Small machine shops need a robot arm that picks parts from a pallet, turns them over and loads them into a lathe or mill, shift after shift. They buy from a dealer, whose fitter bolts the arm down, sets it up and later repairs it on site. A specialist maker plans 300 floor-mounted, six-axis industrial arms a year. The arm's list price is to be 9,000 dollars without its control cabinet, which leaves about 5,000 dollars for its parts.

The arm works in coolant splash and swarf, so no cable may hang outside it. A fitter should be able to change any motor without taking a link off its joint.

The cabinet exists. It drives six servo motors from single-phase 220 V, and its cable ends in a latched 108-pole plug of size 24B. Grippers come with an 8-pole M12 cordset.

| Need | Target or limit |
|---|---|
| Payload | 6 kg, centred up to 100 mm beyond the tool face and 50 mm off its axis |
| Reach, base axis to tool face | 1,001 mm |
| Repeatability | ±0.1 mm |
| Turn of the base | at least 300° |
| Speed | base at least 200°/s, no axis under 160°/s |
| Mass | at most 55 kg |
| Width of what follows the tool through a machine's door | at most 200 mm, at any roll |
| Depth behind the base axis, to the fixed connector's face | at most 280 mm |
| Sealing | IP54 |
| Overrun | stops on the first three axes hold at full speed, load and reach (ISO 10218-1) |
| Tool face | ISO 9409-1-31.5-4-M5 |
| Mounting | four M12 studs on a 180 mm square |

## Design

**What 6 kg at full stretch asks**

1. *Worst load.* Stretched out level, the payload lies 1.07 m from the shoulder axis J2: 6 × 9.81 × 1.07 = 63 N m. With the estimated weight of the links, J2 must hold 157 N m and the elbow J3 64. At the wrist the lever is √(195² + 50²) = 201 mm, so J4 and J5 hold 11.8 N m, and about 13 with the wrist's own weight. J6 holds 6 × 9.81 × 0.05 = 2.9 N m.

2. *Gears without backlash.* A tolerance of 0.1 mm at 1,001 mm is 0.34 arc minutes. A planetary gearbox with one arc minute of play would let the flange move 0.29 mm. Every joint therefore gets a strain wave unit with its own crossed roller bearing.

3. *Ratios from speed, sizes from torque.* At 3,000 rpm, 80:1 turns the base at 225°/s; 100:1 would give 180, under the target. J2 takes 100:1 for torque and still makes 180°/s.

| Axis | Needed, N m | Motor × belt × gear × efficiency | Gear rating |
|---|---|---|---|
| J1 | no weight to hold | 2.39 × 80 × 0.56 = 107 | 118, peak 304 |
| J2 | 157 | 2.39 × 100 × 0.7 = 167 | 178 |
| J3 | 64 | 1.27 × 1.5 × 80 × 0.56 = 85 | 82 |
| J4 | 13 | 0.32 × 1.75 × 80 × 0.44 = 19.7 | 22 |
| J5 | 13 | 0.32 × 80 × 0.7 = 17.9 | 22 |
| J6 | 2.9 | 0.32 × 50 × 0.7 = 11.2 | 5.4 |

   The plain size 32 unit of J1 is too weak for J2, which gets the high-torque build. With 1:1 belts J3 would have at most 57 N m and J4 at most 11.3, both too little. Their reducing belts run the motors at 4,500 and 5,250 rpm at full speed, within the 6,000 allowed but above the rated 3,000, so less than the rated torque is left there.

**Where the motors go**

4. *Shoulder with two cheeks.* The base's peak of 304 N m can reach J2 as a sideways moment. One cheek would leave it to the gear's bearing alone. With a 120 × 150 mm ball bearing on the far cheek's stub, about 125 mm from the gear's rollers, it becomes a pair of 2.4 kN. The J2 motor starts inside the arm's drum, in line with its gear, and reaches out through the far cheek.

5. *J3 motor under the fork.* In line with the elbow, motor and gear would be 118 + 48.5 = 166.5 mm long and would stand about 70 mm out beyond the near prong. The motor sits lower in the arm and drives a hollow gear by belt.

6. *J5 motor across the forearm.* Behind its gear it would stand 170 mm out from the middle, and make the forearm 244 mm wide. With a belt of 123 mm centres the forearm is 163 mm over its covers.

7. *J1 motor behind the axis.* Under the gear it would close the way for the cables. Upright, 80 mm behind, it reaches into the rear housing that carries the connector.

**Cables that bend and never show**

8. The harness rises through J1 in an acetal tube and passes J2 under the motor, in a sleeve that turns with the arm.

9. J3 turns 241°, and only about 120 mm lies between its output wall and the far cover, too short to twist eight cables. They are laced into a flat band that winds like a clock spring between a cage (band radius 44.75 mm) and a reel (24.25 mm), with two turns at zero.

10. Six cables twist through J4 in a stainless tube of 17.46 × 0.5 mm. They fill 93.3 / 16.4² = 35% of its bushes.

**Stopping an arm at full speed**

11. *J1.* Arm, payload and rotor bring an estimated 142 J. A steel dog slides between two polyurethane buffers and meets a lug in the pedestal at 171° each way. The buffer gives about 19 mm and stiffens, up to an estimated peak of 18 kN.

12. *J2 and J3* land on blocks of the same rubber just past their range. At J2 28 kN, reckoned without that stiffening, act on a lever of 78 mm at the rear and 112 at the front, where they make 3.1 kN m. The arm's waist, a box of about 99 × 131 mm with 5.5 mm walls, then sees 3.1 × 10⁶ / 76,300 = 41 MPa. A bulkhead in the arm backs both places.

**Making 300 a year for the price**

- *Links and most metal covers:* A356-T6, sand cast. Iron of the same walls would weigh 2.7 times as much. A die that costs, say, 30,000 dollars would add 100 dollars to each arm in its first year, for one casting. Sand asks for cores, 1.5° of draft and about 2 mm of stock on machined faces. The upper arm is two castings, so that its gear and bearing seats can be reached; eight M6 and two dowels join them.
- *Forearm covers:* moulded PC-ABS, 2.2 mm thick, light where mass costs J2 and J3 torque. Both sides use the same cover, so one mould makes 600 a year.
- *Turned pieces:* C45 for stubs and tool flange, 7075 for the J2 output flange, 6061 for adapters and gear pulleys.
- *Motor plates:* laser-cut 6061, with slots for belt tension.
- *Flat covers:* the shoulder's lid is laser-cut 6061, the elbow's lid and front cover are milled from it; the connector and bottom plates are laser-cut 4 mm steel, zinc plated.
- *Cable guides, cage, reel and comb:* PA12 printed from powder, since 300 of each don't pay for moulds.
- *Gaskets:* die-cut, 1 mm nitrile under metal covers and sponge under the plastic ones.
- *Bought:* motors with brakes and absolute encoders, gears, belts, stock pulleys, bearings, seals, connectors and clamps.

**Assembly and service**

1. Fit the J1 gear in the pedestal on liquid gasket, and close the open threads beside it with the same. Bring the motor in from the rear with its belt on; push the flangeless gear pulley up through the floor.
2. Bolt on the shoulder with its dog and buffers, then the cable tube.
3. Build the arm on the bench: fit both gears and the elbow housing to its drive half, close it with the other half, then fit the J3 motor.
4. Lower it between the cheeks; fit the J2 wave generator, adapter, output flange, cable guide and stub. The J2 motor goes in last, through the guide, so it also comes out alone with the arm propped.
5. Add the J4 drive, forearm, wrist, J5 drive, J6 drive and tool flange.
6. Clamp the harness, which is drawn in link by link, then close the covers.

The elbow lid takes an M8 eyebolt over the centre of mass, for lifting with all axes at zero.

**Check against the brief**

| Target | Verdict |
|---|---|
| Payload | to be tested: with the estimated masses J2 uses 157 of 167 N m, so there is no room for heavier links or a heavier tool; castings over their estimate must be thinned |
| Reach | met: 30 + 420 + √(455² + 35²) + 95 = 1,001 mm |
| Repeatability | to be tested |
| Turn of the base | met: 340° ≥ 300° |
| Speed | base met, 225 ≥ 200°/s; the slowest axis is J2 with 180°/s. To be tested for J3 and J4 under full load: at their motors' rated speed they make only 150 and 129°/s, and 160 asks 3,200 and 3,733 rpm, for which their torque curves must be checked |
| Mass | to be tested; estimate 50 kg |
| Width | met: 163 mm level, about 180 across the corners, ≤ 200; the gripper's plug and its cable's bend keep to that if they rise at most 75 mm above their pad |
| Depth behind the axis | met: 249 ≤ 280 mm |
| IP54 | to be tested; splash that enters the 1 mm gap under the shoulder has no way out but a 10 mm hole through the pedestal's wall beside the J1 gear. Liquid gasket closes the gear's seat and the open threads beside it, as the puddle left there could seep down to the J1 motor; whether swarf clogs the hole has to be tried; if so, the gap needs a seal. Some coolants crack PC-ABS, so the forearm covers' grade must be proved in them |
| Stops | to be tested, once the root of J1's lug is strengthened, the forces on J2 and J3 are worked out with the rubber's stiffening, and the arm's seam and J3's saddles for those forces |
| Tool face | met; the flange is 48 mm across, so its front is turned down to the 40 mm pilot for a length of 5 mm, and its screws are sunk below that pilot, as their heads reach out to 42.5; between their counterbores two thirds of the rim is left to centre a tool |
| Mounting | met: four 14 mm holes on a 180 mm square; the rear housing overhangs two nuts, which need a ring spanner |
| Cabinet and gripper plugs | met: 108 poles in size 24B, and an 8-pole M12 socket |
| No cable outside | met for the arm's own cables; only the cabinet's and the gripper's plug in. Missed for the gripper's, which hangs outside from forearm to tool. To the buyer: may it, or must the wrist get a way through for it? |
| Motor change | missed for J6, whose motor leaves the wrist only together with its gear and the tool flange; to be tested for the others. For J1 the arm must come off its studs, because the gear pulley is reached from below. To the buyer: is it enough that J6's motor, gear and flange come out as one unit, since any other way out needs a new wrist, which the model doesn't have? |
| Price | not costed; sand castings, one mould, cut plates and stock motors serve it, but only quotes, first for the six gears, can show whether the parts keep to 5,000 dollars |

Weak spots still open: a full-speed crash on J1 may yield the root of the lug locally, so the lug is inspected and both buffers are renewed after one; before release the lug's root must be made strong enough for the 18 kN. J4 has no mechanical stop and relies on the controller to protect its cables; it needs a sliding dog like J1's, unless the buyer finds the controller enough. The life of the J3 coil is unproven, as is that of gears and J4 cables in shift work: the gears' has to be calculated, the cables' cycled.

design.py (build123d, millimetres) builds the pieces and their assembly, and ends with product, the parts list, where each made piece names the folder of its shop programs. Its other words: bodies: what moves as one, the first standing still; joins: how the copies of a body hold; joints: a tree, each at 0 in the pose drawn; couples: gears, screws, belts and cables; cables: drawn only; order: each copy with the way it comes from, and how far; show: about six seconds of the product at work; stands: false if it is held, hung or bolted down; mounted: what a wall, door or bench holds; yearly: how many are made in a year; spec: the ratings, loads, sizes and flows of such a product; drives: what moves each axis; tools: tool points with their payload. Part 1 of 5:

FILE: design.py
"""Six-axis handling arm: 6 kg payload, 1,001 mm reach.

Each link is drawn about its own joint with x forward, y to its left (the far side) and z up.
"""

import math
from functools import cache
from typing import NamedTuple

from build123d import *


# ---------------------------------------------------------------- axes
SHOULDER_Z = 243  # floor to the shoulder's underside
J2_X, J2_Z = 30, 425  # J2 in front of J1, and above the floor
ARM_L = 420  # J2 to J3
J4_RISE = 35  # J4 above J3
FOREARM_X = 213  # J3 to the forearm's rear face
FOREARM_L = 242  # that face to the wrist centre
FLANGE_Z = 95  # wrist centre to the face of the tool flange
J1_RANGE, J2_RANGE, J3_RANGE, J5_RANGE = (-170, 170), (-85, 135), (-51, 190), (-30, 210)

# ---------------------------------------------------------------- shop standards
DRAFT = 1.5  # degrees, on cast faces
LEAN = math.tan(math.radians(DRAFT))
STOCK, SPOT = 2, 1.6  # on cast faces that are machined, and where a seat is sunk into a cast floor
LEAD = 0.5  # lead-in chamfer of bores and spigots
FIT, WIDE_FIT = 0.03, 0.1  # play of a spigot in its bore, and in the cheeks' wide bores
GLUE_GAP = 0.05  # play of a glued seat
PIN_PLAY, PIN_SLOT = 0.02, 2  # of a dowel in the hole that slips over it; a dowel's slot is so much longer than wide
PRESS = 0.03  # interference of a bearing's outer ring (N7)
GASKET_T, GASKET_GAP = 1, 0.85  # nitrile sheet, free and squeezed
FOAM_T, FOAM_GAP = 2, 1.2  # closed-cell sponge under the plastic covers, free and squeezed
SEAM = 0.4  # between a cover's edge and the step that it lies against
# thread: pitch, clearance hole, head, counterbore
METRIC = {3: (0.5, 3.4, 5.5, 6), 4: (0.7, 4.5, 7, 8), 5: (0.8, 5.5, 8.5, 10), 6: (1, 6.6, 10, 11), 8: (1.25, 9, 13, 15), 10: (1.5, 11, 16, 18)}
FINE_PITCH = 1.5  # of the larger threads, for plug and socket
HEX_KEY = {3: 2.5, 4: 3, 5: 4, 6: 5, 10: 8}
BUTTON_KEY = {4: 2.5, 5: 3}

# ---------------------------------------------------------------- pedestal
PLATE_W, PLATE_T, PLATE_R = 215, 16.5, 5
FLOOR_BOLT_SPAN, FLOOR_BOLT_D = 180, 14  # for M12 anchor studs; a ring spanner reaches the rear nuts under the housing
FLOOR_SEAT_D, FLOOR_SEAT_AT, FLOOR_SEAT_Z = 100, (200, 250), 15  # a flat over each corner takes an ISO 7089 washer
FLOOR_DOWELS, FLOOR_DOWEL_D, FLOOR_DOWEL_DEPTH = [(97, -66), (97, 66)], 8, 10
COLUMN = [(107, 12), (103, 115), (112, 238)]  # radius and height at foot, waist and rim
LIP_R, PEDESTAL_H = 107, 242
PEDESTAL_WALL = 6
LIP_DEPTH = 8  # inside, so that a full wall joins the lip to the column
TUBE_R, TUBE_Z, TUBE_END = 96, 113, -200  # the rear housing
TUBE_BELLY = [(86, 62), (66, 30), (40, 15.5)]  # its lower half, which is fuller than a circle
TUBE_FLOOR = 12
DECK_T, DECK_D, DECK_UNDER_D = 15, 149, 184  # carries the J1 gear
DRAIN_D, DRAIN_RISE, DRAIN_Y = 10, 4, (98, 116)  # lets splash out from beside that gear; its middle lies so far above the cast floor, and it cuts 1 into that
FLOOR_HOLE_D, FLOOR_RECESS_D, FLOOR_RECESS = 180, 203, 9.5
BOTTOM_PLATE_D, BOTTOM_PLATE_PCD, SHEET_T = 202, 191, 4
REAR_COVER_T, REAR_COVER_ROUND, REAR_NOTCH_W = 14, 7, 20
REAR_SCREWS_AT = [(89, 113), (48.5, 187.5), (-48.5, 187.5), (-89, 113), (-59, 32), (59, 32)]
REAR_RIM, REAR_WINDOW, CONNECTOR_PLATE, CONNECTOR_PLATE_SPAN = 22, (118, 84), (152, 104, 12), (124, 91)

# ---------------------------------------------------------------- shoulder
J2_UP = J2_Z - SHOULDER_Z
SKIRT_R = 114
CHEEK_R = 84
CHEEK_IN, CHEEK_OUT = 76, 92  # y of a cheek's inner face and of its cover's seat
CHEEK_FRONT = [(82, 106), (75, 82), (77, 69)]  # the neck under the cheek
CHEEK_RAMP = (140, 20)  # the slope in front of the cheeks ends here
CHEEK_REAR = [(-90, 92), (-122, 28)]
CHEEK_CROWN = [(0, 0), (46, 1.1), (92, 2.8), (134, 8.5), (156, 14)]  # y, and how far the outline has drawn in there
# height, centre and half-axes of the flanks, from the round skirt up to the crowned cheeks
FLANK = [(-6, 0, 114, 114), (12, 0, 114, 114), (30, 0, 114, 114), (48, 0.5, 114.5, 114.5), (66, 3, 118, 117.5), (84, 10, 126, 122.5), (105, 20, 138, 129),
         (128, 29, 158, 137), (155, 33, 178, 143.5), (182, 33, 190, 146), (212, 32, 190, 144), (242, 31, 188, 137.5), (272, 30, 186, 126)]
SLOT_Z = 70  # seat of the lid between the cheeks, on a pad above the floor so that water runs off
SLOT_FLOOR = [(-125, 85), (-72, 85), (-60, 68), (56, 68), (122, 24.5)]
SHOULDER_FLOOR, SHOULDER_WALL, CHAMBER_Y = 12, 7, 78  # the floor is that thick under the screws, and 2 more out to the skirt
RIB, RIB_T, RIB_ANGLES = [(46, 10), (46, 16), (110, 50), (110, 10)], 8, (0, 60, 120, -120, -60)  # from the J1 hub to ramp and cheeks
CHEEK_WINDOW, WINDOW_BEVEL = (66, 28, 60), 3  # width, bottom and top of the way from the chamber to a cover; the harness bends round its top and rear edge
CHEEK_BORE, CHEEK_PCD = 122, 134
HATCH_HOLE_D, SHOULDER_LID, SHOULDER_LID_R, SHOULDER_LID_T = 84, (96, 112), 10, 5
LUG_W, LUG = 14, [(108, 7), (123, 7), (123, 17), (108, 33)]  # points to the J1 zero marks
COVER_FOOT, COVER_WALL, COVER_BOSS_D, COVER_NOTCH_D, CHEEK_ROUND = 22, 4, 16, 12, 7
COVER_RING_R, COVER_RING_STEP, COVER_RING_START = 72, 45, -30
COVER_MID_AT, COVER_LOW_AT = [(62, 99)], [(-58, 99), (-46, 33), (46, 33)]
DIMPLE_AT, DIMPLE, DIMPLE_Y = (0, 72), (25, 10), 111

# ---------------------------------------------------------------- upper arm
DRUM_R, DRUM_END_R, DRUM_Y = 84, 81, 74
HEAD_R = 72
ARM_FRONT = [(49, 110), (35, 177), (39, 243), (54, 325)]
ARM_REAR = [(-61, 325), (-61.5, 243), (-64, 177), (-71.5, 110)]
ARM_CROWN = [(0, 0), (40, 1.3), (80, 3.6), (124, 7.2)]  # y, and how far the outline has drawn in there
ARM_WAIST = [(69, -100), (69, 0), (67.5, 43), (63, 110), (65.5, 152)]  # half width and height
ARM_FLARE, FLARE_ANGLE, FLARE_TOP = (72.5, 186), 15, 350  # the sides spread straight from here to the prongs
ARM_SIDE_AXIS = (-4, 380)  # the sides are crowned about this upright
ARM_ROUND = 7
ARM_WALL = 5.5
ARM_SEAM_Y, SEAM_BEND_Z, SEAM_ANGLE = 18, 205, 18  # the halves meet on this plane; above the bend it runs out to the far prong
PRONG_IN, PRONG_OUT, CROTCH_Z, PRONG_ROOT_Z = 56, 106, 282, 301
PRONG_RING_R, PRONG_RING_Y = 68, 50
OVAL_R, OVAL_FOOT_R, OVAL_L, OVAL_TILT = 66, 45, 65, 8  # the elbow covers
OVAL_H, OVAL_CROWN_R, OVAL_ROUND, OVAL_RIM, OVAL_BOSS_D = 18.5, 480, 5, 15, 13
OVAL_SCREWS_AT = [(32, 47), (57, 0), (45, -51), (0, -102), (-45, -51), (-57, 0), (-32, 47)]
HATCH_T, HATCH_L, HATCH_WALL, HATCH_CORNER_R, HATCH_WELL_D = 10, 140, 3.5, 8.5, 13
HATCH_FRAME_T = 8
HATCH_SCREWS_AT = [(-49, 57), (27, 57), (-44, 124), (38, 124)]  # x, and along the hatch's seat
J3_MOTOR_X, J3_WEB_Y, J3_WEB_T = -11, 45, 9
J3_BAY = (66, 193, 289)  # width, bottom and top of the J3 motor's bay
TIES_AT = [(52, 74), (-64, 72), (32, 128), (-59, 128), (23, 184), (-53, 184)]  # screws between the halves
UPPER_TIES_AT = [(31, 278), (-50, 278)]  # across the slanted part of the seam
TIE_DOWELS_AT, TIE_BOSS_D = [(55, -55), (-56, 156)], 16  # one on each side of J2
PRONG_BOSS_AT, PRONG_BOSS_D, PRONG_BOSS_H = (-4, 319), 24, 3  # on the far prong's inner face; the harness is greased through it
J2_WEB_T, J2_POCKET_D = 14, 153
J3_BOSS_R, J3_STUB_BORE, J3_STUB_Y = 58, 62, 64

# ---------------------------------------------------------------- elbow housing
ELBOW_Y, ELBOW_R, ELBOW_BOTTOM, ELBOW_WALL = 48, 81, -86, 5
ELBOW_HEEL = [(-64, -68), (-42, -86)]
ELBOW_BEVEL = (30, 12)  # the top is flat to this y, then falls so far
NOSE_HALF, NOSE_END, NOSE_ROOT = 46, 212, 104
BOX_FRONT, BOX_SEAT, BOX_TOP = 92, 82, -17  # the J4 motor's box and its front cover
BOX_BEVEL, BOX_BEVEL_ANGLE = 9, 30
BOX_POCKET = (30, 4)  # clears the pulley's hub
BOX_WINDOW = (86, -77, -27)  # width, bottom and top
BOX_SCREWS_AT = [(-34, -81.5), (34, -81.5), (-42, -22), (42, -22)]
ELBOW_LID_X, ELBOW_LID, ELBOW_LID_Z, ELBOW_LID_T = 34, (60, 52), 82, 8
ELBOW_LID_R, LID_CHAMFER = 6, 1
ELBOW_LID_HOLE, ELBOW_LID_BOSS = (34, 44), (28, 26, 15)
EYEBOLT_XY = (5, 3)  # in the lid, over the centre of mass when all axes are at zero; for a DIN 580 M8 eyebolt (140 kg)
J3_RECESS = [(121, 15.5), (95, 12.5)]  # diameter and -y of the steps that clear the J3 gear
J3_WALL_Y, J3_FAR_Y = -2, 54  # inner face of the output wall, and end of the bearing's boss
J3_WALL_PAD_D, J3_WALL_RELIEF = 66, 1  # the pad under the gear's screws is faced; round it the cast wall stands back, 2.5 clear of the J4 motor
CLIP_BOSS_AT, CLIP_BOSS, CLIP_SEAT_D = (31, 5, 36), (13, 11), 15  # top, width and height of the boss that carries the harness clamp
J4_WEB_X, J4_MOTOR_Y, J4_BEARING_X = 58, 19.5, 97

# ---------------------------------------------------------------- forearm
NEAR_SIDE, FAR_SIDE = -58, 74  # y of the covers' seats; the gear side is the wider
NEAR_PRONG, FAR_PRONG = -41.5, 53.5  # y of the prongs' inner faces
FOREARM_MID = (NEAR_SIDE + FAR_SIDE) / 2
# x, and half the depth in the middle and at the sides
FOREARM_ROWS = [(-8, 45.5, 42.5), (30, 49, 44), (75, 53, 45), (125, 51.5, 44.5), (185, 46.5, 43), (FOREARM_L, 44.5, 42)]
NECK_L, FORK_X, FOREARM_WALL = 42, 166, 5
FOREARM_REAR_T, FORK_HOLE_D = 11, 50
NEAR_WEB, FAR_WEB = -48, 60  # y of the floors under the covers
TOP_PAD = (44, 128, 50, 54)  # from x, to x, width, height
USER_SOCKET_X, USER_SOCKET_BOSS = 99, (32, 22, 8)
BLACK_START, BLACK_H, BLACK_WALL, BLACK_ROUND = 45, 14.5, 2.2, 13
BLACK_EDGE = [(0, 0), (2, 0.04), (5.5, 0.2), (10, 1.2), (13, 3.4), (BLACK_H, 7)]  # height, and how far the edge has drawn in there
BLACK_NOSE = (246, 10)  # from this x the face falls away at this angle
BLACK_INNER_R = 1.5  # between that face and the rim, inside
BLACK_SCREWS_AT, BLACK_BOSS_D = [(x, way * z) for x, z in ((60, 35), (192, 34)) for way in (1, -1)], 10
BLACK_FOOT_D = 7  # the screws clamp these feet, not the gasket
J5_STUB_BORE = 44
BRACKET, BRACKET_Y, BRACKET_T = (66, 82, -7), -35, 9  # from x, to x and top of the cast tab that carries clamp and earth screw

# ---------------------------------------------------------------- wrist
BARREL_R, BARREL_NEAR, BARREL_FAR = 41, -40, 52
BLOCK_HALF, BLOCK_BOTTOM, BLOCK_ROUND = 38, -54, 4
DOME_H, DOME_R, DOME_ROUND, WRIST_WALL = 68.5, 28, 16, 4.5
J5_WALL_Y, J5_WALL_HOLE_D, J5_RECESS_D = 28, 14, 66
TOOL_FLANGE_D, TOOL_FLANGE_T = 48, 12
# ISO 9409-1-31.5-4-M5: bolt circle, recess H7, its depth, dowel hole H7, outer pilot h8; and that pilot's length here
ISO_PCD, ISO_RECESS_D, ISO_RECESS, ISO_DOWEL_D, ISO_PILOT_D, ISO_PILOT = 31.5, 20, 4, 5, 40, 5

# ---------------------------------------------------------------- stops
# J1: a steel dog slides between two buffers under the shoulder, and meets a cast lug in the pedestal at 171 degrees each way.
# Its pocket curves about J1, so the nose stays flat on the lug while a buffer gives, and leaves the buffers room to bulge
J1_OVERRUN, DOG_R, DOG_PLAY = 1, 84.5, 0.2
DOG_W, DOG_H, DOG_ROUND = 28, 34, 3
DOG_NOSE, DOG_NOSE_W, DOG_NOSE_R = (12, 17.5), 20, 1  # thickness and reach, width, corners
J1_BUFFER, J1_BUFFER_R = (22, 54, 26), 5  # polyurethane, 95 Shore A
J1_BUFFER_OUT, J1_BUFFER_TURN = 83, 36  # a buffer's middle lies so far from J1, and so far round from the dog's
J1_LUG, J1_LUG_TOP, J1_LAND = [(76, -8), (115, -14.5), (115, 14.5), (76, 8)], 239, (76, 100, -24, 24)  # as cast
J1_FLANK = (66, 99.5, 17)  # from, to and width of the cut that leaves a flank of the lug, and the land that keeps the dog from tipping
# J2: half a degree past its range the upper arm lands on a buffer, which is glued into a milled seat of the shoulder; a bulkhead in the arm backs both places.
# Stretched out at full speed it brings 64 J, the rotor 16 and the weight 14. The buffer (36 cm3, 55 MPa) then gives 31 % at 28 kN, which is 17 MPa in it:
# 5 degrees at the rear and 3.3 at the front, where the arm is clear of ramp and lid to 139.2.
# The drum has no room for so much rubber, so the front buffer stands in the ramp, which would otherwise be plain
J2_OVERRUN, J2_BUFFER, J2_BUFFER_R = 0.5, (26, 64, 22), 6  # polyurethane, 95 Shore A
J2_STRIKES = [((-74.4, -14, 88), 172.7), ((43.8, 0, 128), 15)]  # on the arm's rear and front: the middle of the place, and the way it faces
J2_BUFFER_SEAT, J2_BUFFER_BULGE, J2_BUFFER_WALL, BULKHEAD_T = 3, 3, 8, 8
# J3: 1.5 degrees past its range the elbow housing lands on a buffer, which is pinned and glued to a cast saddle behind the fork.
# At full speed forearm and payload bring 28 J, the rotor 10 and the weight 10. The buffer (14 cm3, 55 MPa) then gives 35 % at 10 kN, which is 19 MPa in it:
# 9.5 degrees at the lower end and 6 at the upper.
J3_OVERRUN, J3_BUFFER, J3_BUFFER_R = 1.5, (26, 20, 28), 5  # polyurethane, 95 Shore A
J3_STRIKES = [((60, -37.5, -85.3), 270), ((93, -12, 81), 90)]  # on the housing's underside and on its top
# behind each buffer, about J3: how far its seat runs out on each side, the rest of the outline, and from and to which y
J3_SADDLES = [((14, 23), [(-39, -140), (-58, -143), (-70, -128), (-70, -110)], (-58, -27)), ((13, 16), [(-50, -140), (-58, -143), (-68, -143), (-81, -135)], (-28, 0))]
# J5: a screw in the near prong runs in a groove of the wrist, and meets its ends 4 degrees past the range.
J5_STOP_R, J5_GROOVE, J5_OVERRUN = 34, (8, 4.5), 2.3
MARK_D, MARK_DEPTH = 2, 1.5  # the zero marks: a drilled dot on each side of each joint

# ---------------------------------------------------------------- plates and electrics
J1_POSTS_AT, J1_POST_KEY, J1_POST_STUD = [(-18, 66), (-18, -66), (-70, 49), (-70, -49)], 10, 10
J1_PLATE_T, J3_PLATE_T, SMALL_PLATE_T, BELT_TAKE_UP = 8, 6, 5, 4
J1_PLATE_HALF = [(-42, 30), (-30, 42), (-16, 64), (30, 64), (50, 75), (72, 75), (72, 52), (44, 24)]  # passes the rear opening, and lets the gear's pulley by
J3_PLATE, J3_SLOTS_AT = (-30, 30, -44, 44), [(u, v) for u in (-12, 12) for v in (-38, 38)]
J4_PLATE, J4_SLOTS_AT = (-56, 20, -21, 21), [(-29, -12), (-29, 12), (-48, 0)]
J5_PLATE, J5_SLOTS_AT = (-37, 37, -21, 21), [(u, v) for u in (-29, 29) for v in (-8, 8)]
JACK_X, JACK_BLOCK, JACK_SCREWS_Z = 166, (10, 26, 8), 8  # the block whose screw tightens a belt
CONNECTOR_Z, CONNECTOR_FLANGE, CONNECTOR_HOLES, CONNECTOR_CUT = 130, (140, 43, 4), (130, 32), (112, 35)  # size 24B bulkhead housing
HOLDER_Z, HOLDER, HOLDER_POST = 91, (112, 36, 3), 7
CELL_D, CELL_L, CELL_AT = 14.5, 50.5, [(-28, -9), (-28, 9)]  # ER14505
CRADLE_WALL, CRADLE_W, CRADLE_MOUTH, CRADLE_SPAN = 1.3, 8, 13.6, 28
BOARD, BOARD_X, BOARD_HOLES = (52, 36, 1.6), 30, (44, 28)
ACCESS_PLUG, ACCESS_COLLAR, ACCESS_KEY = (14, 12), (19, 3), (6, 7)  # DIN 908, in the J2 output flange: the J2 cam screw is reached through its hole
ACCESS_RING, CAM_RING = (14, 18, 1.5), (5, 9, 1)  # DIN 7603, under that plug and that screw
END_WASHER = (4.3, 20, 1.5)  # on the end of the J3 motor's shaft: the pulley lies against it, 2.5 clear of the belt hatch
PLATE_CORNER_R, JACK_SCREW_Z, JACK_SCREW = 4, 3.5, (4, 20)
BASE_CLIP_D, PRONG_CLIP_D, TUBE_CLIP_D, FOREARM_CLIP_D = 20, 15, 13, 9
CLIP_W, CLIP_T, CLIP_LINER, CLIP_REACH = 12, 0.8, 1.5, 7.5  # cushioned loop clamps
BASE_CLIP_XY, PRONG_CLIP_XZ, FOREARM_CLIP_XZ = (0, 38), (0, 345), (182, 12)  # their screws
TUBE_CLIP_XZ, ELBOW_CLIP_TURN, PRONG_CLIP_TURN = (74, -14), 20, 24
COMB_XZ, COMB, COMB_LUG_T, COMB_SPAN = (-4, 74), (70, 12, 10), 4.5, 80  # holds the harness on the far cheek: length, width and height; its screws
COMB_TOOTH, COMB_PINCH = 1.2, 0.3  # between its grooves; they are so much shallower than their cables
EARTH_XY, CHEEK_EARTH_XZ = (0, -84), (46, 47)  # under the pedestal's deck, and on the far cheek
PRONG_EARTH_XZ, FOREARM_EARTH_XZ = (14, 364), (74, -28)
TERMINAL_T, TERMINAL_L, TERMINAL_WALL = 1, 16, 0.5  # ring terminals: thickness, reach from the screw, and the barrel round its wire
TERMINAL_TURNS = {"shoulder": 40, "arm": -40, "elbow": 40}  # each wire has a terminal of its own; that of the wire to the next link lies on top, turned so far
GUIDE_D, GUIDE_WALL, GUIDE_Y, GUIDE_SCREW_R = 110, 2, (50, 99), 47  # the sleeve that turns with the arm in the J2 stub; the J2 motor passes through it
GUIDE_LEG, GUIDE_LEG_Y = [(40.6, 8), (54, 8), (54, -8), (40.6, -8)], 106  # its feet stand between the adapter's screws
GUIDE_POST, GUIDE_ROOT_Y = [(40.6, -8), (54, -8), (51.5, -16), (40.6, -16)], 87  # beside each leg, under the lead bridge; where posts and shelf begin
GUIDE_ROW_Z, GUIDE_SHELF = -44.5, (44, -50.5, -47.5, 107)  # where the cables lie in it; width, bottom, top and end of the shelf that they are tied to
BRIDGE, BRIDGE_Y, BRIDGE_SCREW_XZ = [(40.6, -7), (52, -7), (51.5, -16), (22, -39), (0, -39), (0, -26), (20, -26), (40.6, -12)], (110, 113.5), (46, -11.5)  # carries the J2 motor's leads
BRIDGE_INSERT = (4, 6)  # heat-set, in the guide's posts: the bridge comes off whenever the motor does
BAND_W, BAND_T, BAND_HEAD = 4.8, 1.2, (4, 6)  # cable ties
HARNESS_TIE_Y, J2_TIE_Z, J2_TIE_W, J6_TIE_Z, J6_LEAD_Y = 102, -32.5, 21, 18, -25
PLUG_W, PLUG_H, PLUG_NOSE, PLUG_BARB, POWER_PLUG_L, ENCODER_PLUG_L = 10, 7, 4, 0.35, 14, 11
POWER_D, SIGNAL_D, CELL_LEAD_D, EARTH_D, BOND_D = {750: 6.5, 400: 6, 100: 4.5}, 4, 1.6, 3.4, 2.2  # cables; those for power by their motor's watts
# as they lie in the comb, from the rear: the pairs of J2 to J5, the user's cable, the pair of J6 and the earth wire
COMB_CABLES = [POWER_D[750], SIGNAL_D, POWER_D[400], SIGNAL_D, POWER_D[100], SIGNAL_D, POWER_D[100], SIGNAL_D, SIGNAL_D, POWER_D[100], SIGNAL_D, BOND_D]

# ---------------------------------------------------------------- the harness's slack at J3
# Its eight cables are laced into a flat band, which lies in the far prong like a clock spring: in a cage on the stub, and round a reel that turns with the elbow.
COIL_Y, COIL_W, COIL_T = 93.5, 33, POWER_D[100]  # the band's middle, width and thickness
COIL_ANGLE, COIL_WRAP, COIL_STEP = 180 + PRONG_CLIP_TURN, 720, 45  # about J3: where it meets the cage, how far it winds with the elbow at zero, and from station to station
COIL_WALL, COIL_FLOOR_Y, COIL_TOP_Y = 2, 75.5, 113  # of cage and reel
COIL_TAIL, COIL_TIE, COIL_SLOT_H = 9, 4, 1.5  # each wall ends straight; so far along that the band is tied to it, through a slot and a notch
CAGE_D, CAGE_ARC, CAGE_APRON_D, CAGE_APRON_Z = 98, 230, 56, -29  # below, the cage is open, and the slack band bulges out over an apron
CAGE_PCD, CAGE_PAD_D, CAGE_SKIRT, CAGE_PLAY = 72, 14, 2, 0.4  # its pads stand between the stub's screws, and its skirt centres it on the flange
REEL_D, REEL_ARC, REEL_PLAY = 44, 290, 3  # the play is that in the cage's floor
REEL_NECK = (45, 39, 72)  # outside, bore and end of the tube that runs through the stub
TONGUE_R, TONGUE_ARC = 15, 105  # the reel's wall curls inward, and leads the band into its bore
REEL_FOOT, REEL_SCREWS_AT = (49.5, 3.5), [(9, 3), (-3, -9)]  # the heads of the J3 output screws centre the foot
REEL_HOLE_D, REEL_NOTCH = 10, (120, 200)  # in the foot, for the earth screw and its terminals
REEL_WINDOW, REEL_WINDOW_Y = (85, 285), 41  # the cables leave it between these angles

# ---------------------------------------------------------------- user socket: M12, A-coded (IEC 61076-2-101), as sold
SOCKET_SPOTS = [(-1.206, 2.472), (-2.684, 0.599), (-2.141, -1.725), (0.014, -2.75), (2.159, -1.704), (2.678, 0.625), (1.181, 2.484), (0, 0)]  # contacts' places, x and y
SOCKET_PIND = 0.8  # pin diameter of the plug
SOCKET_KEYS = [90]  # keyways round the insert, only indicated
SOCKET_RIBS = []  # ribs round the insert in place of keyways (B), only indicated
SOCKET_KEYW = 0.9  # width of keyway or rib, only indicated
SOCKET_MATE = 12  # inner thread, which takes the screw of a cable plug with pins, pitch 1 mm
SOCKET_CORE = 8.4  # insert diameter
SOCKET_DEEP = 9  # depth of the room for the plug
SOCKET_THREAD = 16  # thread in the panel
SOCKET_FACE = 4  # front end above the seat
SOCKET_TAIL = 15  # housing behind the seat
SOCKET_CUP = 4  # length of the solder ends
SOCKET_L = 23  # length overall
SOCKET_FLANGE = 20  # flange diameter
SOCKET_FZ = 0  # where the flange begins
SOCKET_FT = 4  # flange thickness


# ================================================================ drives
class Motor(NamedTuple):
    """AC servo motor with brake and encoder. Its flange face is z = 0, and its shaft points up."""
    watts: int
    torque: float
    amps: float
    grams: int
    frame: float
    length: float
    flange_t: float
    pilot: float
    pcd: float
    screw: int
    shaft: float
    reach: float
    key: tuple  # width and length


class Gear(NamedTuple):
    """Strain wave unit with a crossed roller bearing. Its output face is z = 0, and depths run down from there."""
    size: int
    ratio: int
    rated: float
    peak: float
    grams: int
    body: float  # diameter on the output side
    nose: float  # the housing ends this far behind the output face
    flange: tuple  # diameter, depths of its two faces
    tail: tuple  # diameter, depth, mouth
    bolts: tuple  # circle, count, thread, first angle
    output: tuple  # diameter, circle, count, thread, dowel (its hole is ordered with the unit)
    bore: float
    ring: float  # depth of the output ring, which is the roller bearing's inner race
    cup: float  # depth of the flexspline's rim
    hub: tuple = ()  # hollow input: diameter, depth, circle, thread
    build: str = "hollow"
    efficiency: float = 0.7


class Belt(NamedTuple):
    """Round-tooth belt; teeth are those of the motor's pulley."""
    pitch: int
    width: float
    teeth: int
    span: float
    ratio: float = 1

    @property
    def driven(self):
        """The same belt, with the teeth of the gear's pulley."""
        return self._replace(teeth=round(self.teeth * self.ratio))

    @property
    def spread(self):
        """The angle between a straight run and the line of centres, in radians."""
        return math.asin((self.driven.r - self.r) / self.span)

    @property
    def length(self):
        return 2 * self.span * math.cos(self.spread) + (math.pi - 2 * self.spread) * self.r + (math.pi + 2 * self.spread) * self.driven.r

    @property
    def r(self):
        return self.teeth * self.pitch / (2 * math.pi)

    @property
    def outside(self):
        return round(2 * (self.r - TOOTH[self.pitch].land), 2)

    @property
    def flange(self):
        return math.ceil(2 * self.r + 3.5)


class Tooth(NamedTuple):
    back: float
    land: float
    flank: list  # of a belt's tooth, from its tip to the end of its root fillet: half width and height
    groove: tuple  # in a pulley: depth, radius of the bottom and of the tips


# HTD 5M and 3M; the grooves are those of JB/T 7512.2
TOOTH = {5: Tooth(1.17, 0.57, [(0.34, 2.02), (0.96, 1.71), (1.38, 1.13), (1.49, 0.46), (1.6, 0.13), (1.92, 0)], (2.16, 1.56, 0.48)),
         3: Tooth(0.8, 0.38, [(0.2, 1.2), (0.56, 1.02), (0.8, 0.69), (0.88, 0.27), (0.96, 0.08), (1.14, 0)], (1.28, 0.91, 0.3))}
GROOVE_FLARE, GROOVE_RUN_OUT = 7, 0.02  # degrees a flank; a tip's radius ends so far outside the pulley
MOTOR_750 = Motor(750, 2.39, 4.4, 2900, 80, 129, 9, 70, 90, 5, 19, 35, (6, 20))
MOTOR_400 = Motor(400, 1.27, 2.8, 1500, 60, 118, 7, 50, 70, 4, 14, 30, (5, 20))
MOTOR_100 = Motor(100, 0.32, 1.1, 600, 40, 101, 5, 30, 45, 3, 8, 25, (3, 12))  # this frame is sold with a 3 mm key, one size over DIN 6885 for its shaft
MOTOR_PILOT_H = 2.5
# The input seals of a hollow unit drag with the square of its shaft: 0.7 N m on J1, 0.5 on J3 and 0.25 on J4. Their efficiencies count this, and 0.8 for the teeth.
J1_GEAR = Gear(32, 80, 118, 304, 4360, 115, 4, (147, 14, 25), (115, 57.5, 42.6), (132, 12, 5, 0), (97, 72, 12, 5, 5), 36, 22, 48, (54, 64.5, 45, 4), efficiency=0.56)
# With 6 kg centred 100 mm beyond the flange, weight asks 157 N m of J2 and 64 of J3, more than the plain units bear: both are the high-torque build.
J2_GEAR = Gear(32, 100, 178, 433, 3200, 113, 1, (138, 38, 50), (113, 57, 84), (125, 12, 6, 0), (80, 55, 8, 10, 5), 26, 24, 49, build="high-torque cup")
J3_GEAR = Gear(25, 80, 82, 178, 2040, 90, 4, (115, 12, 21), (90, 48.5, 35.6), (102, 12, 4, 0), (76, 57, 12, 4, 4), 29, 18, 40, (42, 54.5, 35.5, 3), "high-torque hollow", 0.56)
# J4's belt brings 0.56 N m, which leaves 20 N m at the joint; at full speed the motor runs 5,250 of its 6,000 rpm.
J4_GEAR = Gear(17, 80, 22, 43, 1000, 64, 4, (84, 13, 20), (64, 48.5, 25.6), (74, 12, 3, 0), (54, 40, 12, 3, 3), 19, 18, 38, (32, 55.5, 25.5, 3), efficiency=0.44)
J5_GEAR = Gear(17, 80, 22, 43, 750, 63, 3, (79, 25, 33), (44, 34, 12.6), (71, 6, 4, 0), (46, 27, 6, 5, 3), 0, 12, 27, build="closed cup")
# A size 14 gear set in a housing to order: its flange and body are the wrist's two steps, and its output leaves room for the tool's threads.
J6_GEAR = Gear(14, 50, 5.4, 18, 520, 56, 1, (76, 22, 29), (58, 34, 40), (66, 8, 3, 22.5), (45, 37, 8, 3, 3), 11, 13, 29, build="built-to-order cup")
PILOT_DEPTH = 3  # of a gear's output in the link that it carries
J2_ADAPTER_T, J2_ADAPTER_PCD, J2_CAM_WEB = 14, 102, 3
J6_ADAPTER_T, J6_ADAPTER_PCD, J6_CAM_WEB, J6_SINK = 9, 50, 2, 3.2
J5_SHAFT_END = 50
J1_BELT, J3_BELT, J4_BELT, J5_BELT = Belt(5, 15, 40, 80), Belt(5, 9, 24, 179.75, 1.5), Belt(3, 6, 24, 88.08, 1.75), Belt(3, 6, 30, 123)
J1_BELT_Z, J3_BELT_Y, J4_BELT_X, J5_BELT_Y = 172, -68, 73, 75
J1_MOTOR_Z, J3_OUTPUT_Y = 153, -10
J2_BEARING, J3_BEARING, J4_BEARING, J5_BEARING = (120, 150, 16), (60, 78, 10), (40, 52, 7), (30, 42, 7)  # 6824, 6812, 6808, 6806
J2_SEAL, J6_SEAL = (30, 42, 7), (8, 18, 5)  # J2's runs on the wave generator's hub, so that the gear stays shut when the motor is out; J6's on the motor's shaft
J2_ORING, J6_ORING = (80, 2), (37, 1.5)
J1_TUBE_D = 33
J4_TUBE, J4_TUBE_SEAT_D = (17.46, 0.5, 163), 17.5  # thin-wall 11/16 inch tube, which leaves the wrist's cables room to twist
TUBE_BUSH = (16.4, 18.6, 4.5, 1.6)  # bore, outside, skirt and lip; it passes through the J4 gear
STUB_BUSH = (19, 27, 2)  # bore, and diameter and thickness of its flange
J1_DECK_Z = SHOULDER_Z + PILOT_DEPTH - J1_GEAR.flange[2]
J2_SEAT_Y = J2_GEAR.flange[1] - DRUM_Y
J2_MOTOR_Y = J2_GEAR.tail[1] + J2_ADAPTER_T - DRUM_Y
J1_POST_L = J1_DECK_Z - DECK_T - J1_MOTOR_Z - J1_PLATE_T
J1_LAND_Z = SHOULDER_Z - DOG_NOSE[1] - 0.5
J3_SEAT_Y = J3_OUTPUT_Y - J3_GEAR.flange[2]
J4_SEAT_X = FOREARM_X + PILOT_DEPTH - J4_GEAR.flange[2]
J5_OUTPUT_Y = FAR_WEB - J5_GEAR.flange[1]
J3_MOTOR_Z = ARM_L - math.sqrt(J3_BELT.span ** 2 - J3_MOTOR_X ** 2)
J4_MOTOR_Z = J4_RISE - math.sqrt(J4_BELT.span ** 2 - J4_MOTOR_Y ** 2)
J5_MOTOR_X = FOREARM_L - J5_BELT.span
COIL_OUTER_R, COIL_INNER_R = (CAGE_D - COIL_T) / 2 - COIL_WALL, (REEL_D + COIL_T) / 2


class Turning(NamedTuple):
    """A turned piece about z: from z = start, rows of (diameter, z up to which it holds)."""
    start: float
    outside: list
    inside: list = []
    groove: tuple = ()  # root diameter, from z, to z

    def wall(self, inner=False):
        """Radius and z along the outside or the bore, with a chamfer on each outer corner."""
        rows, way = (self.inside, 1) if inner else (self.outside, -1)
        starts, points = [self.start, *(z for _, z in rows)], []
        for k, (d, z1) in enumerate(rows):
            r, z0 = d / 2, starts[k]
            steps = [way * (rows[j][0] - d) / 2 if 0 <= j < len(rows) else BIG for j in (k - 1, k + 1)]
            broken = [step > 1.5 * LEAD and z1 - z0 > 2.5 * LEAD for step in steps]
            points += [(r + way * LEAD, z0), (r, z0 + LEAD)] if broken[0] else [(r, z0)]
            points += [(r, z1 - LEAD), (r + way * LEAD, z1)] if broken[1] else [(r, z1)]
        return points


CHEEK_FLANGE_D, CHEEK_FLANGE_T, SCALLOP_D = 146, 6, 18
CHEEK_T, CHEEK_REACH = CHEEK_OUT - CHEEK_IN, CHEEK_OUT - DRUM_Y
J2_FLANGE = Turning(-CHEEK_FLANGE_T, [(CHEEK_FLANGE_D + 2, 0), (CHEEK_BORE - WIDE_FIT, CHEEK_T), (J2_GEAR.output[0], CHEEK_REACH), (J2_GEAR.bore - FIT, CHEEK_REACH + 4)])
J2_FLANGE_RECESS, CHEEK_DOWEL_ANGLE = (100, 12), 285
J2_STUB = Turning(-CHEEK_FLANGE_T, [(CHEEK_FLANGE_D, 0), (CHEEK_BORE - WIDE_FIT, CHEEK_REACH - 1), (J2_BEARING[0] - FIT, 35)], [(112, 35)])
J3_STUB = Turning(-5, [(84, 0), (J3_BEARING[0] - FIT, 21)], [(50, 21)])  # free in the prong's bore: its bearing centres it before its screws are tightened
J5_STUB = Turning(-4, [(62, 0), (J5_STUB_BORE - FIT, 7), (33, 8), (J5_BEARING[0] + 0.01, 15)], [(22, 15)])
J3_STUB_PCD, J5_STUB_PCD = 74, 53
J2_ADAPTER = Turning(-J2_ADAPTER_T, [(J2_GEAR.tail[0], 0), (J2_GEAR.tail[2] - FIT, 6)], [(MOTOR_750.pilot + FIT, -11), (J2_SEAL[1], -3.7), (38, -2), (44, 6)], (80.8, 1.6, 4.3))
J6_ADAPTER = Turning(-J6_ADAPTER_T, [(J6_GEAR.tail[0] - 0.5, 0), (J6_GEAR.tail[2] - FIT, 4.5)], [(MOTOR_100.pilot + FIT, -6.2), (J6_SEAL[1], -1), (15, 4.5)], (37.6, 1.2, 3.3))
J1_PULLEY = Turning(-18, [(J1_BELT.outside, 3)], [(53.5, -15), (J1_GEAR.bore, 0), (J1_GEAR.hub[0] + FIT, 3)])
J3_PULLEY = Turning(-9, [(J3_BELT.driven.outside, 4.5)], [(J3_GEAR.bore, 0), (J3_GEAR.hub[0] + FIT, 4.5)])
J4_INPUT_X = FOREARM_X + PILOT_DEPTH - J4_GEAR.hub[1]
J4_TEETH_START, J4_TEETH_END = (J4_BELT_X + way * (J4_BELT.width + 1) / 2 - J4_INPUT_X for way in (-1, 1))
J4_INPUT = Turning(J4_TEETH_START, [(J4_BELT.driven.outside, J4_BEARING_X - 1 - J4_INPUT_X), (J4_BEARING[0] + 0.01, J4_BEARING_X + J4_BEARING[2] - J4_INPUT_X), (43, 3)],
                   [(32, -4), (J4_GEAR.bore, 0), (J4_GEAR.hub[0] + FIT, 3)], (36.4, J4_TEETH_END, J4_TEETH_END + 3))  # the teeth run out into a neck
J1_TUBE = Turning(-3, [(58, 0), (J1_TUBE_D - 0.1, 105)], [(28, 105)])
J1_TUBE_PCD = 46
TOOL_FLANGE = Turning(-TOOL_FLANGE_T, [(ISO_PILOT_D, ISO_PILOT - TOOL_FLANGE_T), (TOOL_FLANGE_D, 0), (J6_GEAR.bore - FIT, 3)])

# ================================================================ places
LOW, HIGH = (Align.CENTER, Align.CENTER, Align.MIN), (Align.CENTER, Align.CENTER, Align.MAX)
SUB, KEEP = Mode.SUBTRACT, Mode.INTERSECT
BIG = 600  # larger than any link
X, Y, Z = Vector(1, 0, 0), Vector(0, 1, 0), Vector(0, 0, 1)
OVER = Rot(180, 0, 0)


def polar(r, angle, centre=(0, 0)):
    return centre[0] + r * math.cos(math.radians(angle)), centre[1] + r * math.sin(math.radians(angle))


def circle_of(pcd, count, start=0):
    return [polar(pcd / 2, start + 360 * k / count) for k in range(count)]


def mirrored(half, about):
    """The points of an outline that is symmetric about this axis."""
    return half + [(x, -y) if about == Axis.X else (-x, y) for x, y in half[::-1]]


def corners(u, v, centre=(0, 0)):
    return [(centre[0] + a * u / 2, centre[1] + b * v / 2) for a, b in ((1, 1), (-1, 1), (-1, -1), (1, -1))]


def spot(frame, point, up, x=None):
    """A place in a link's frame, with its z along up."""
    return frame * Plane(point, x_dir=x or (Y if abs(up.X) > 0.9 else X), z_dir=up).location


def on_face(place, points, z=0, over=False):
    """Places on a face of a unit; over turns them to look out of its underside."""
    return [place * Pos(u, v, z) * (OVER if over else Pos()) for u, v in points]


def on_side(frame, points, y, up):
    return [spot(frame, (x, y, z), up) for x, z in points]


def on_end(frame, points, x, up):
    return [spot(frame, (x, y, z), up) for y, z in points]


def buffer_seat(link, turn, strike, thickness):
    """The seat of a buffer that a link meets when it is turned so far about y; z points at the link."""
    point, facing = strike
    out, along = (Vector(u, 0, v) for u, v in (polar(1, facing), polar(1, facing + 90)))
    return spot(link * Rot(0, turn, 0), Vector(point) + out * thickness, -out, along)


def coil_end(point, heading):
    """Where the band is tied to a wall that runs straight from this point; z looks back along the band, and y at the wall."""
    (x, z), (u, w) = polar(COIL_TIE, heading, point), polar(-1, heading)
    return spot(ELBOW, (x, COIL_Y, z), Vector(u, 0, w), Y)


BASE = Rot(0, 0, -90)
SHOULDER = BASE * Pos(0, 0, SHOULDER_Z)
ARM = BASE * Pos(J2_X, 0, J2_Z)
ELBOW = ARM * Pos(0, 0, ARM_L)
FOREARM = ELBOW * Pos(FOREARM_X, 0, J4_RISE)
WRIST = FOREARM * Pos(FOREARM_L, 0, 0)

J3_LINE = Vector(-J3_MOTOR_X, 0, ARM_L - J3_MOTOR_Z).normalized()  # from the motor to the gear
J4_LINE = Vector(0, -J4_MOTOR_Y, J4_RISE - J4_MOTOR_Z).normalized()
J1_GEAR_AT = spot(SHOULDER, (0, 0, PILOT_DEPTH), Z)
J2_GEAR_AT = spot(ARM, (0, -DRUM_Y, 0), -Y)
J3_GEAR_AT = spot(ELBOW, (0, J3_OUTPUT_Y, 0), Y, J3_LINE)
J4_GEAR_AT = spot(FOREARM, (PILOT_DEPTH, 0, 0), X, J4_LINE)
J5_GEAR_AT = spot(WRIST, (0, J5_OUTPUT_Y, 0), -Y)
J6_GEAR_AT = spot(WRIST, (0, 0, TOOL_FLANGE_T - FLANGE_Z), -Z)
J1_PULLEY_AT, J3_PULLEY_AT, J4_INPUT_AT = (at * Pos(0, 0, -g.hub[1]) for at, g in ((J1_GEAR_AT, J1_GEAR), (J3_GEAR_AT, J3_GEAR), (J4_GEAR_AT, J4_GEAR)))
J2_ADAPTER_AT, J6_ADAPTER_AT = J2_GEAR_AT * Pos(0, 0, -J2_GEAR.tail[1]), J6_GEAR_AT * Pos(0, 0, -J6_GEAR.tail[1])
J1_PLATE_AT = spot(BASE, (-J1_BELT.span, 0, J1_MOTOR_Z), Z)
J3_PLATE_AT = spot(ARM, (J3_MOTOR_X, -J3_WEB_Y, J3_MOTOR_Z), -Y)
J4_PLATE_AT = spot(ELBOW, (J4_WEB_X, J4_MOTOR_Y, J4_MOTOR_Z), X)

J5_PLATE_AT = spot(FOREARM, (J5_MOTOR_X, FAR_WEB, 0), Y)
# each motor is turned so that its sockets face its cables
J1_MOTOR_AT, J3_MOTOR_AT, J4_MOTOR_AT, J5_MOTOR_AT = J1_PLATE_AT * Rot(0, 0, 90), J3_PLATE_AT * Rot(0, 0, 180), J4_PLATE_AT, J5_PLATE_AT * Rot(0, 0, 90)
J2_MOTOR_AT, J6_MOTOR_AT = J2_ADAPTER_AT * Pos(0, 0, -J2_ADAPTER_T) * Rot(0, 0, 180), J6_ADAPTER_AT * Pos(0, 0, -J6_ADAPTER_T)
J1_ROTOR_AT, J2_ROTOR_AT, J5_ROTOR_AT, J6_ROTOR_AT = J1_PLATE_AT, J2_MOTOR_AT * Rot(0, 0, 180), J5_PLATE_AT, J6_MOTOR_AT
J3_ROTOR_AT = spot(ARM, (J3_MOTOR_X, -J3_WEB_Y, J3_MOTOR_Z), -Y, J3_LINE)
J4_ROTOR_AT = spot(ELBOW, (J4_WEB_X, J4_MOTOR_Y, J4_MOTOR_Z), X, J4_LINE)
J1_BELT_AT = J1_ROTOR_AT * Pos(0, 0, J1_BELT_Z - J1_MOTOR_Z)
J3_BELT_AT = J3_ROTOR_AT * Pos(0, 0, -J3_BELT_Y - J3_WEB_Y) * OVER
J4_BELT_AT = J4_ROTOR_AT * Pos(0, 0, J4_BELT_X - J4_WEB_X)
J5_BELT_AT = J5_ROTOR_AT * Pos(0, 0, J5_BELT_Y - FAR_WEB)
J5_PULLEY_AT = J5_BELT_AT * Pos(J5_BELT.span, 0, 0)
J2_FLANGE_AT, J2_STUB_AT = spot(ARM, (0, -CHEEK_OUT, 0), Y), spot(ARM, (0, CHEEK_OUT, 0), -Y)
J3_STUB_AT, J5_STUB_AT = spot(ELBOW, (0, J3_STUB_Y, 0), -Y), spot(WRIST, (0, NEAR_WEB, 0), Y)
J2_BEARING_AT, J3_BEARING_AT = spot(ARM, (0, DRUM_Y, 0), -Y), spot(ELBOW, (0, J3_FAR_Y, 0), -Y)
J4_BEARING_AT, J5_BEARING_AT = spot(ELBOW, (J4_BEARING_X, 0, J4_RISE), X), spot(WRIST, (0, BARREL_NEAR, 0), Y)
J1_TUBE_AT, J4_TUBE_AT = spot(SHOULDER, (0, 0, SHOULDER_FLOOR), -Z), spot(FOREARM, (FOREARM_REAR_T + 5, 0, 0), -X)
TUBE_BUSHES_AT = [J4_TUBE_AT * OVER, J4_TUBE_AT * Pos(0, 0, J4_TUBE[2])]
TOOL_FLANGE_AT = J6_GEAR_AT * OVER  # at zero its dowel hole points forward
J6_OUTPUT_AT = J6_GEAR_AT * Rot(0, 0, 180 / J6_GEAR.output[2])  # its screws lie between the tool's
ON_GASKET, ON_FOAM = Pos(0, 0, GASKET_GAP), Pos(0, 0, FOAM_GAP)
REAR_COVER_AT = spot(BASE, (TUBE_END - GASKET_GAP, 0, 0), -X, -Y)
CONNECTOR_SEAT = REAR_COVER_AT * Pos(0, TUBE_Z, REAR_COVER_T)
CONNECTOR_PLATE_AT = CONNECTOR_SEAT * ON_GASKET
CONNECTOR_AT = CONNECTOR_PLATE_AT * Pos(0, CONNECTOR_Z - TUBE_Z, SHEET_T)
HOLDER_AT = CONNECTOR_PLATE_AT * Pos(0, HOLDER_Z - TUBE_Z, 0) * Rot(0, 180, 0)
BOARD_AT = HOLDER_AT * Pos(BOARD_X, 0, HOLDER_POST)
BOTTOM_SEAT, BOX_COVER_SEAT = spot(BASE, (0, 0, FLOOR_RECESS), -Z), spot(ELBOW, (BOX_SEAT, 0, 0), X)
SHOULDER_LID_SEAT, ELBOW_LID_SEAT = SHOULDER * Pos(0, 0, SLOT_Z), ELBOW * Pos(ELBOW_LID_X, 0, ELBOW_LID_Z)
BOTTOM_PLATE_AT, BOX_COVER_AT, SHOULDER_LID_AT, ELBOW_LID_AT = (at * ON_GASKET for at in (BOTTOM_SEAT, BOX_COVER_SEAT, SHOULDER_LID_SEAT, ELBOW_LID_SEAT))
JACK_AT = spot(FOREARM, (JACK_X, FAR_WEB, 0), Y)
J1_JACK_TIPS = [spot(BASE, (x - J1_POST_KEY / 2, y, J1_MOTOR_Z + J1_PLATE_T + JACK_SCREW_Z), -X) for x, y in J1_POSTS_AT[2:]]  # on the rear posts
J1_POSTS = on_face(BASE, J1_POSTS_AT, J1_DECK_Z - DECK_T)
J1_JACKS_AT = [spot(BASE, (x - J1_POST_KEY / 2 - JACK_SCREW[1] / 2, y, J1_MOTOR_Z + J1_PLATE_T), Z, -X) for x, y in J1_POSTS_AT[2:]]
J1_BUFFERS_AT = [SHOULDER * Rot(0, 0, -way * J1_BUFFER_TURN) * Pos(-J1_BUFFER_OUT, 0, DOG_H - J1_BUFFER[2]) for way in (1, -1)]
J2_BUFFERS_AT = [buffer_seat(ARM, end + way * J2_OVERRUN, strike, J2_BUFFER[2]) for end, way, strike in zip(J2_RANGE, (-1, 1), J2_STRIKES)]
J3_BUFFERS_AT = [buffer_seat(ELBOW, -end - way * J3_OVERRUN, strike, J3_BUFFER[2]) for end, way, strike in zip(J3_RANGE, (-1, 1), J3_STRIKES)]
ACCESS_AT = J2_FLANGE_AT * Pos(0, 0, J2_FLANGE.start + J2_FLANGE_RECESS[1]) * OVER
CAM_RING_AT, END_WASHER_AT = J2_ROTOR_AT * Pos(0, 0, MOTOR_750.reach + J2_CAM_WEB), J3_ROTOR_AT * Pos(0, 0, MOTOR_400.reach)
COMB_AT = spot(SHOULDER, (COMB_XZ[0], CHEEK_OUT, COMB_XZ[1]), Y)
J5_BUSH_AT = J5_STUB_AT * Pos(0, 0, J5_STUB.start)
CAGE_SEAT_Y, TONGUE_CENTRE, TONGUE_END = J3_STUB_Y - J3_STUB.start, polar(COIL_INNER_R - TONGUE_R, COIL_ANGLE), COIL_ANGLE - TONGUE_ARC
CAGE_TIE_AT = coil_end(polar(COIL_OUTER_R, COIL_ANGLE), COIL_ANGLE + 90)
REEL_TIE_AT = coil_end(polar(TONGUE_R, TONGUE_END, TONGUE_CENTRE), TONGUE_END - 90)
# the dots that stand side by side when an axis is at zero; its encoder's index then gives the exact place but for J5's
MARKS = {"Pedestal": [spot(BASE, (111.5, 0, 234), X)], "Shoulder": [spot(SHOULDER, (SKIRT_R, 0, 3.5), X), spot(ARM, (82, 80, 0), X)],
         "Arm cable half": [spot(ARM, (81, 70, 0), X), spot(ELBOW, (-69.5, 60, 0), -X)],
         "Elbow housing": [spot(ELBOW, (-70.5, 44, 0), Vector(-3, 2, 0), Z), spot(ELBOW, (NOSE_END - 4, 0, ELBOW_R), Z)],
         "Forearm": [spot(FOREARM, (4, 0, 46), Z), spot(WRIST, (42.5, FAR_PRONG + 4, 0), X)], "Wrist body": [spot(WRIST, (BARREL_R, BARREL_FAR - 4, 0), X)],
         "J6 gear housing": [spot(J6_GEAR_AT, (J6_GEAR.body / 2, 0, -10), X)], "Tool flange": [spot(J6_GEAR_AT, (TOOL_FLANGE_D / 2, 0, 4), X)]}
USER_SOCKET_AT = FOREARM * Pos(USER_SOCKET_X, 0, TOP_PAD[3])
OVAL_SEATS = [spot(ELBOW * Rot(0, OVAL_TILT, 0), (0, way * PRONG_OUT, 0), Y * way, X * -way) for way in (-1, 1)]
BLACK_SEATS = [spot(FOREARM, (0, NEAR_SIDE, 0), -Y), spot(FOREARM, (0, FAR_SIDE, 0), Y)]
# the belt hatch's seat: x as on the arm, y up the flare, z outward
HATCH_SEAT = Plane((0, HATCH_T - ARM_FLARE[0], ARM_FLARE[1] + 3), x_dir=X, z_dir=(0, *polar(1, 180 + FLARE_ANGLE)))
HATCH_AT = ARM * HATCH_SEAT.location


# ================================================================ fasteners but for those of the covers
class Screws(NamedTuple):
    """A set of ISO 4762 screws. Each foot lies in the mouth of a thread, with its z toward the head."""
    size: int
    length: float
    grip: float
    feet: list
    through: float = 0  # thickness of a wall that is tapped right through
    button: bool = False  # ISO 7380

    @property
    def pitch(self):
        return METRIC[self.size][0] if self.size in METRIC else FINE_PITCH

    @property
    def thread(self):
        return math.ceil(2 * (self.through + 2 * self.pitch if self.through else self.length - self.grip + 1.6 * self.pitch)) / 2

    @property
    def drilled(self):
        return self.thread + math.ceil(4 * self.pitch) / 2

    @property
    def seats(self):
        return [foot * Pos(0, 0, self.grip) for foot in self.feet]


class Pins(NamedTuple):
    """Dowel pins: each is pressed below its foot by sunk, and stands out by the rest."""
    d: float
    length: float
    sunk: float
    feet: list

    @property
    def seats(self):
        return [foot * Pos(0, 0, -self.sunk) for foot in self.feet]

    @property
    def room(self):
        """Depth of a blind hole that slips over one."""
        return self.length - self.sunk + 2


def both(near, far):
    return near._replace(feet=near.feet + far.feet)


def flange_screws(gear, place, length, through=0):
    """The screws that hold a gear's housing: from the output side on a hollow unit, else from behind."""
    (pcd, count, size, start), (_, front, back) = gear.bolts, gear.flange
    holes = circle_of(pcd, count, start)
    return Screws(size, length, back - front, on_face(place, holes, -back) if gear.hub else on_face(place, holes, -front, True), through)


def output_screws(gear, place, length, grip):
    _, pcd, count, size, _ = gear.output
    return Screws(size, length, grip, on_face(place, circle_of(pcd, count)))


def output_dowel(gear, place, r=None):
    _, pcd, count, _, d = gear.output
    return Pins(d, 2 * d + 2, d + 1, on_face(place, [polar(r or pcd / 2, 180 / count)]))


def link_dowel(gear, place):
    """An output dowel that is pressed into the link and slips into the gear, so that the press doesn't load the gear's bearing."""
    pins = output_dowel(gear, place)
    return pins._replace(feet=[foot * OVER for foot in pins.feet])


def pulley_screws(gear, place, length, grip):
    return Screws(gear.hub[3], length, grip, on_face(place, circle_of(gear.hub[2], 6), over=True))


def motor_screws(motor, place, length, through=0):
    return Screws(motor.screw, length, motor.flange_t, on_face(place, circle_of(motor.pcd, 4, 45), over=True), through)


COVER_RING_AT = [polar(COVER_RING_R, COVER_RING_START + k * COVER_RING_STEP, (J2_X, J2_UP)) for k in range(6)]
CHEEK_SCREWS_AT = circle_of(CHEEK_PCD, 8, COVER_RING_START + COVER_RING_STEP / 2)
J2_ADAPTER_HOLES = circle_of(J2_ADAPTER_PCD, 4, 15) + circle_of(J2_ADAPTER_PCD, 4, -15)
J6_ADAPTER_HOLES = circle_of(J6_ADAPTER_PCD, 4)
BOTTOM_HOLES, CONNECTOR_PLATE_HOLES = circle_of(BOTTOM_PLATE_PCD, 6, 30), corners(*CONNECTOR_PLATE_SPAN)
SHOULDER_LID_HOLES, ELBOW_LID_HOLES = corners(SHOULDER_LID[0] - 20, SHOULDER_LID[1] - 20), corners(ELBOW_LID[0] - 13, ELBOW_LID[1] - 13)

BOTTOM_SCREWS = Screws(4, 12, SHEET_T + GASKET_GAP, on_face(BOTTOM_SEAT, BOTTOM_HOLES), 9)
REAR_SCREWS = Screws(5, 16, 6, on_end(BASE, REAR_SCREWS_AT, TUBE_END, -X))
CONNECTOR_PLATE_SCREWS = Screws(4, 12, SHEET_T + GASKET_GAP, on_face(CONNECTOR_SEAT, CONNECTOR_PLATE_HOLES))
CONNECTOR_SCREWS = Screws(4, 8, CONNECTOR_FLANGE[2], on_face(CONNECTOR_AT, corners(*CONNECTOR_HOLES)), SHEET_T)
BOARD_SCREWS = Screws(3, 12, HOLDER_POST + BOARD[2], on_face(HOLDER_AT, corners(*BOARD_HOLES, (BOARD_X, 0))), SHEET_T)
EARTH_SCREW = Screws(4, 10, TERMINAL_T, [spot(BASE, (*EARTH_XY, J1_DECK_Z - DECK_T), -Z, -Y)], DECK_T + STOCK)
CHEEK_EARTH_SCREW = EARTH_SCREW._replace(grip=2 * TERMINAL_T, feet=[spot(SHOULDER, (CHEEK_EARTH_XZ[0], CHEEK_OUT, CHEEK_EARTH_XZ[1]), Y, Z)], through=CHEEK_OUT - CHAMBER_Y)
PRONG_EARTH_SCREW = CHEEK_EARTH_SCREW._replace(length=8, feet=[spot(ARM, (PRONG_EARTH_XZ[0], J3_STUB_Y, PRONG_EARTH_XZ[1]), Y, -X)], through=J3_STUB_Y - PRONG_IN)
ELBOW_EARTH_SCREW = CHEEK_EARTH_SCREW._replace(feet=[spot(ELBOW, (0, J3_WALL_Y, 0), Y, Z)], through=J3_WALL_Y - J3_OUTPUT_Y)
FOREARM_EARTH_SCREW = EARTH_SCREW._replace(feet=[spot(FOREARM, (FOREARM_EARTH_XZ[0], BRACKET_Y, FOREARM_EARTH_XZ[1]), -Y, Z)], through=BRACKET_T)
J1_GEAR_SCREWS = flange_screws(J1_GEAR, J1_GEAR_AT, 25, DECK_T)
J1_PULLEY_SCREWS = pulley_screws(J1_GEAR, J1_PULLEY_AT, 20, -J1_PULLEY.inside[0][1])
J1_MOTOR_SCREWS = motor_screws(MOTOR_750, J1_MOTOR_AT, 16, J1_PLATE_T)
J1_POST_STUDS = Screws(6, J1_POST_STUD, 0, on_face(BASE, J1_POSTS_AT, J1_DECK_Z - DECK_T, True), DECK_T + STOCK)
J1_PLATE_SCREWS = Screws(6, 20, J1_PLATE_T, on_face(BASE, J1_POSTS_AT, J1_MOTOR_Z + J1_PLATE_T, True))
J1_JACK_BLOCK_SCREWS = Screws(3, 14, JACK_BLOCK[2], [foot for at in J1_JACKS_AT for foot in on_face(at, circle_of(2 * JACK_SCREWS_Z, 2, 90))], J1_PLATE_T)
J1_OUTPUT_SCREWS = output_screws(J1_GEAR, J1_GEAR_AT, 16, SHOULDER_FLOOR - PILOT_DEPTH)
J1_TUBE_SCREWS = Screws(3, 10, 3, on_face(SHOULDER, circle_of(J1_TUBE_PCD, 3), SHOULDER_FLOOR), SHOULDER_FLOOR - PILOT_DEPTH)
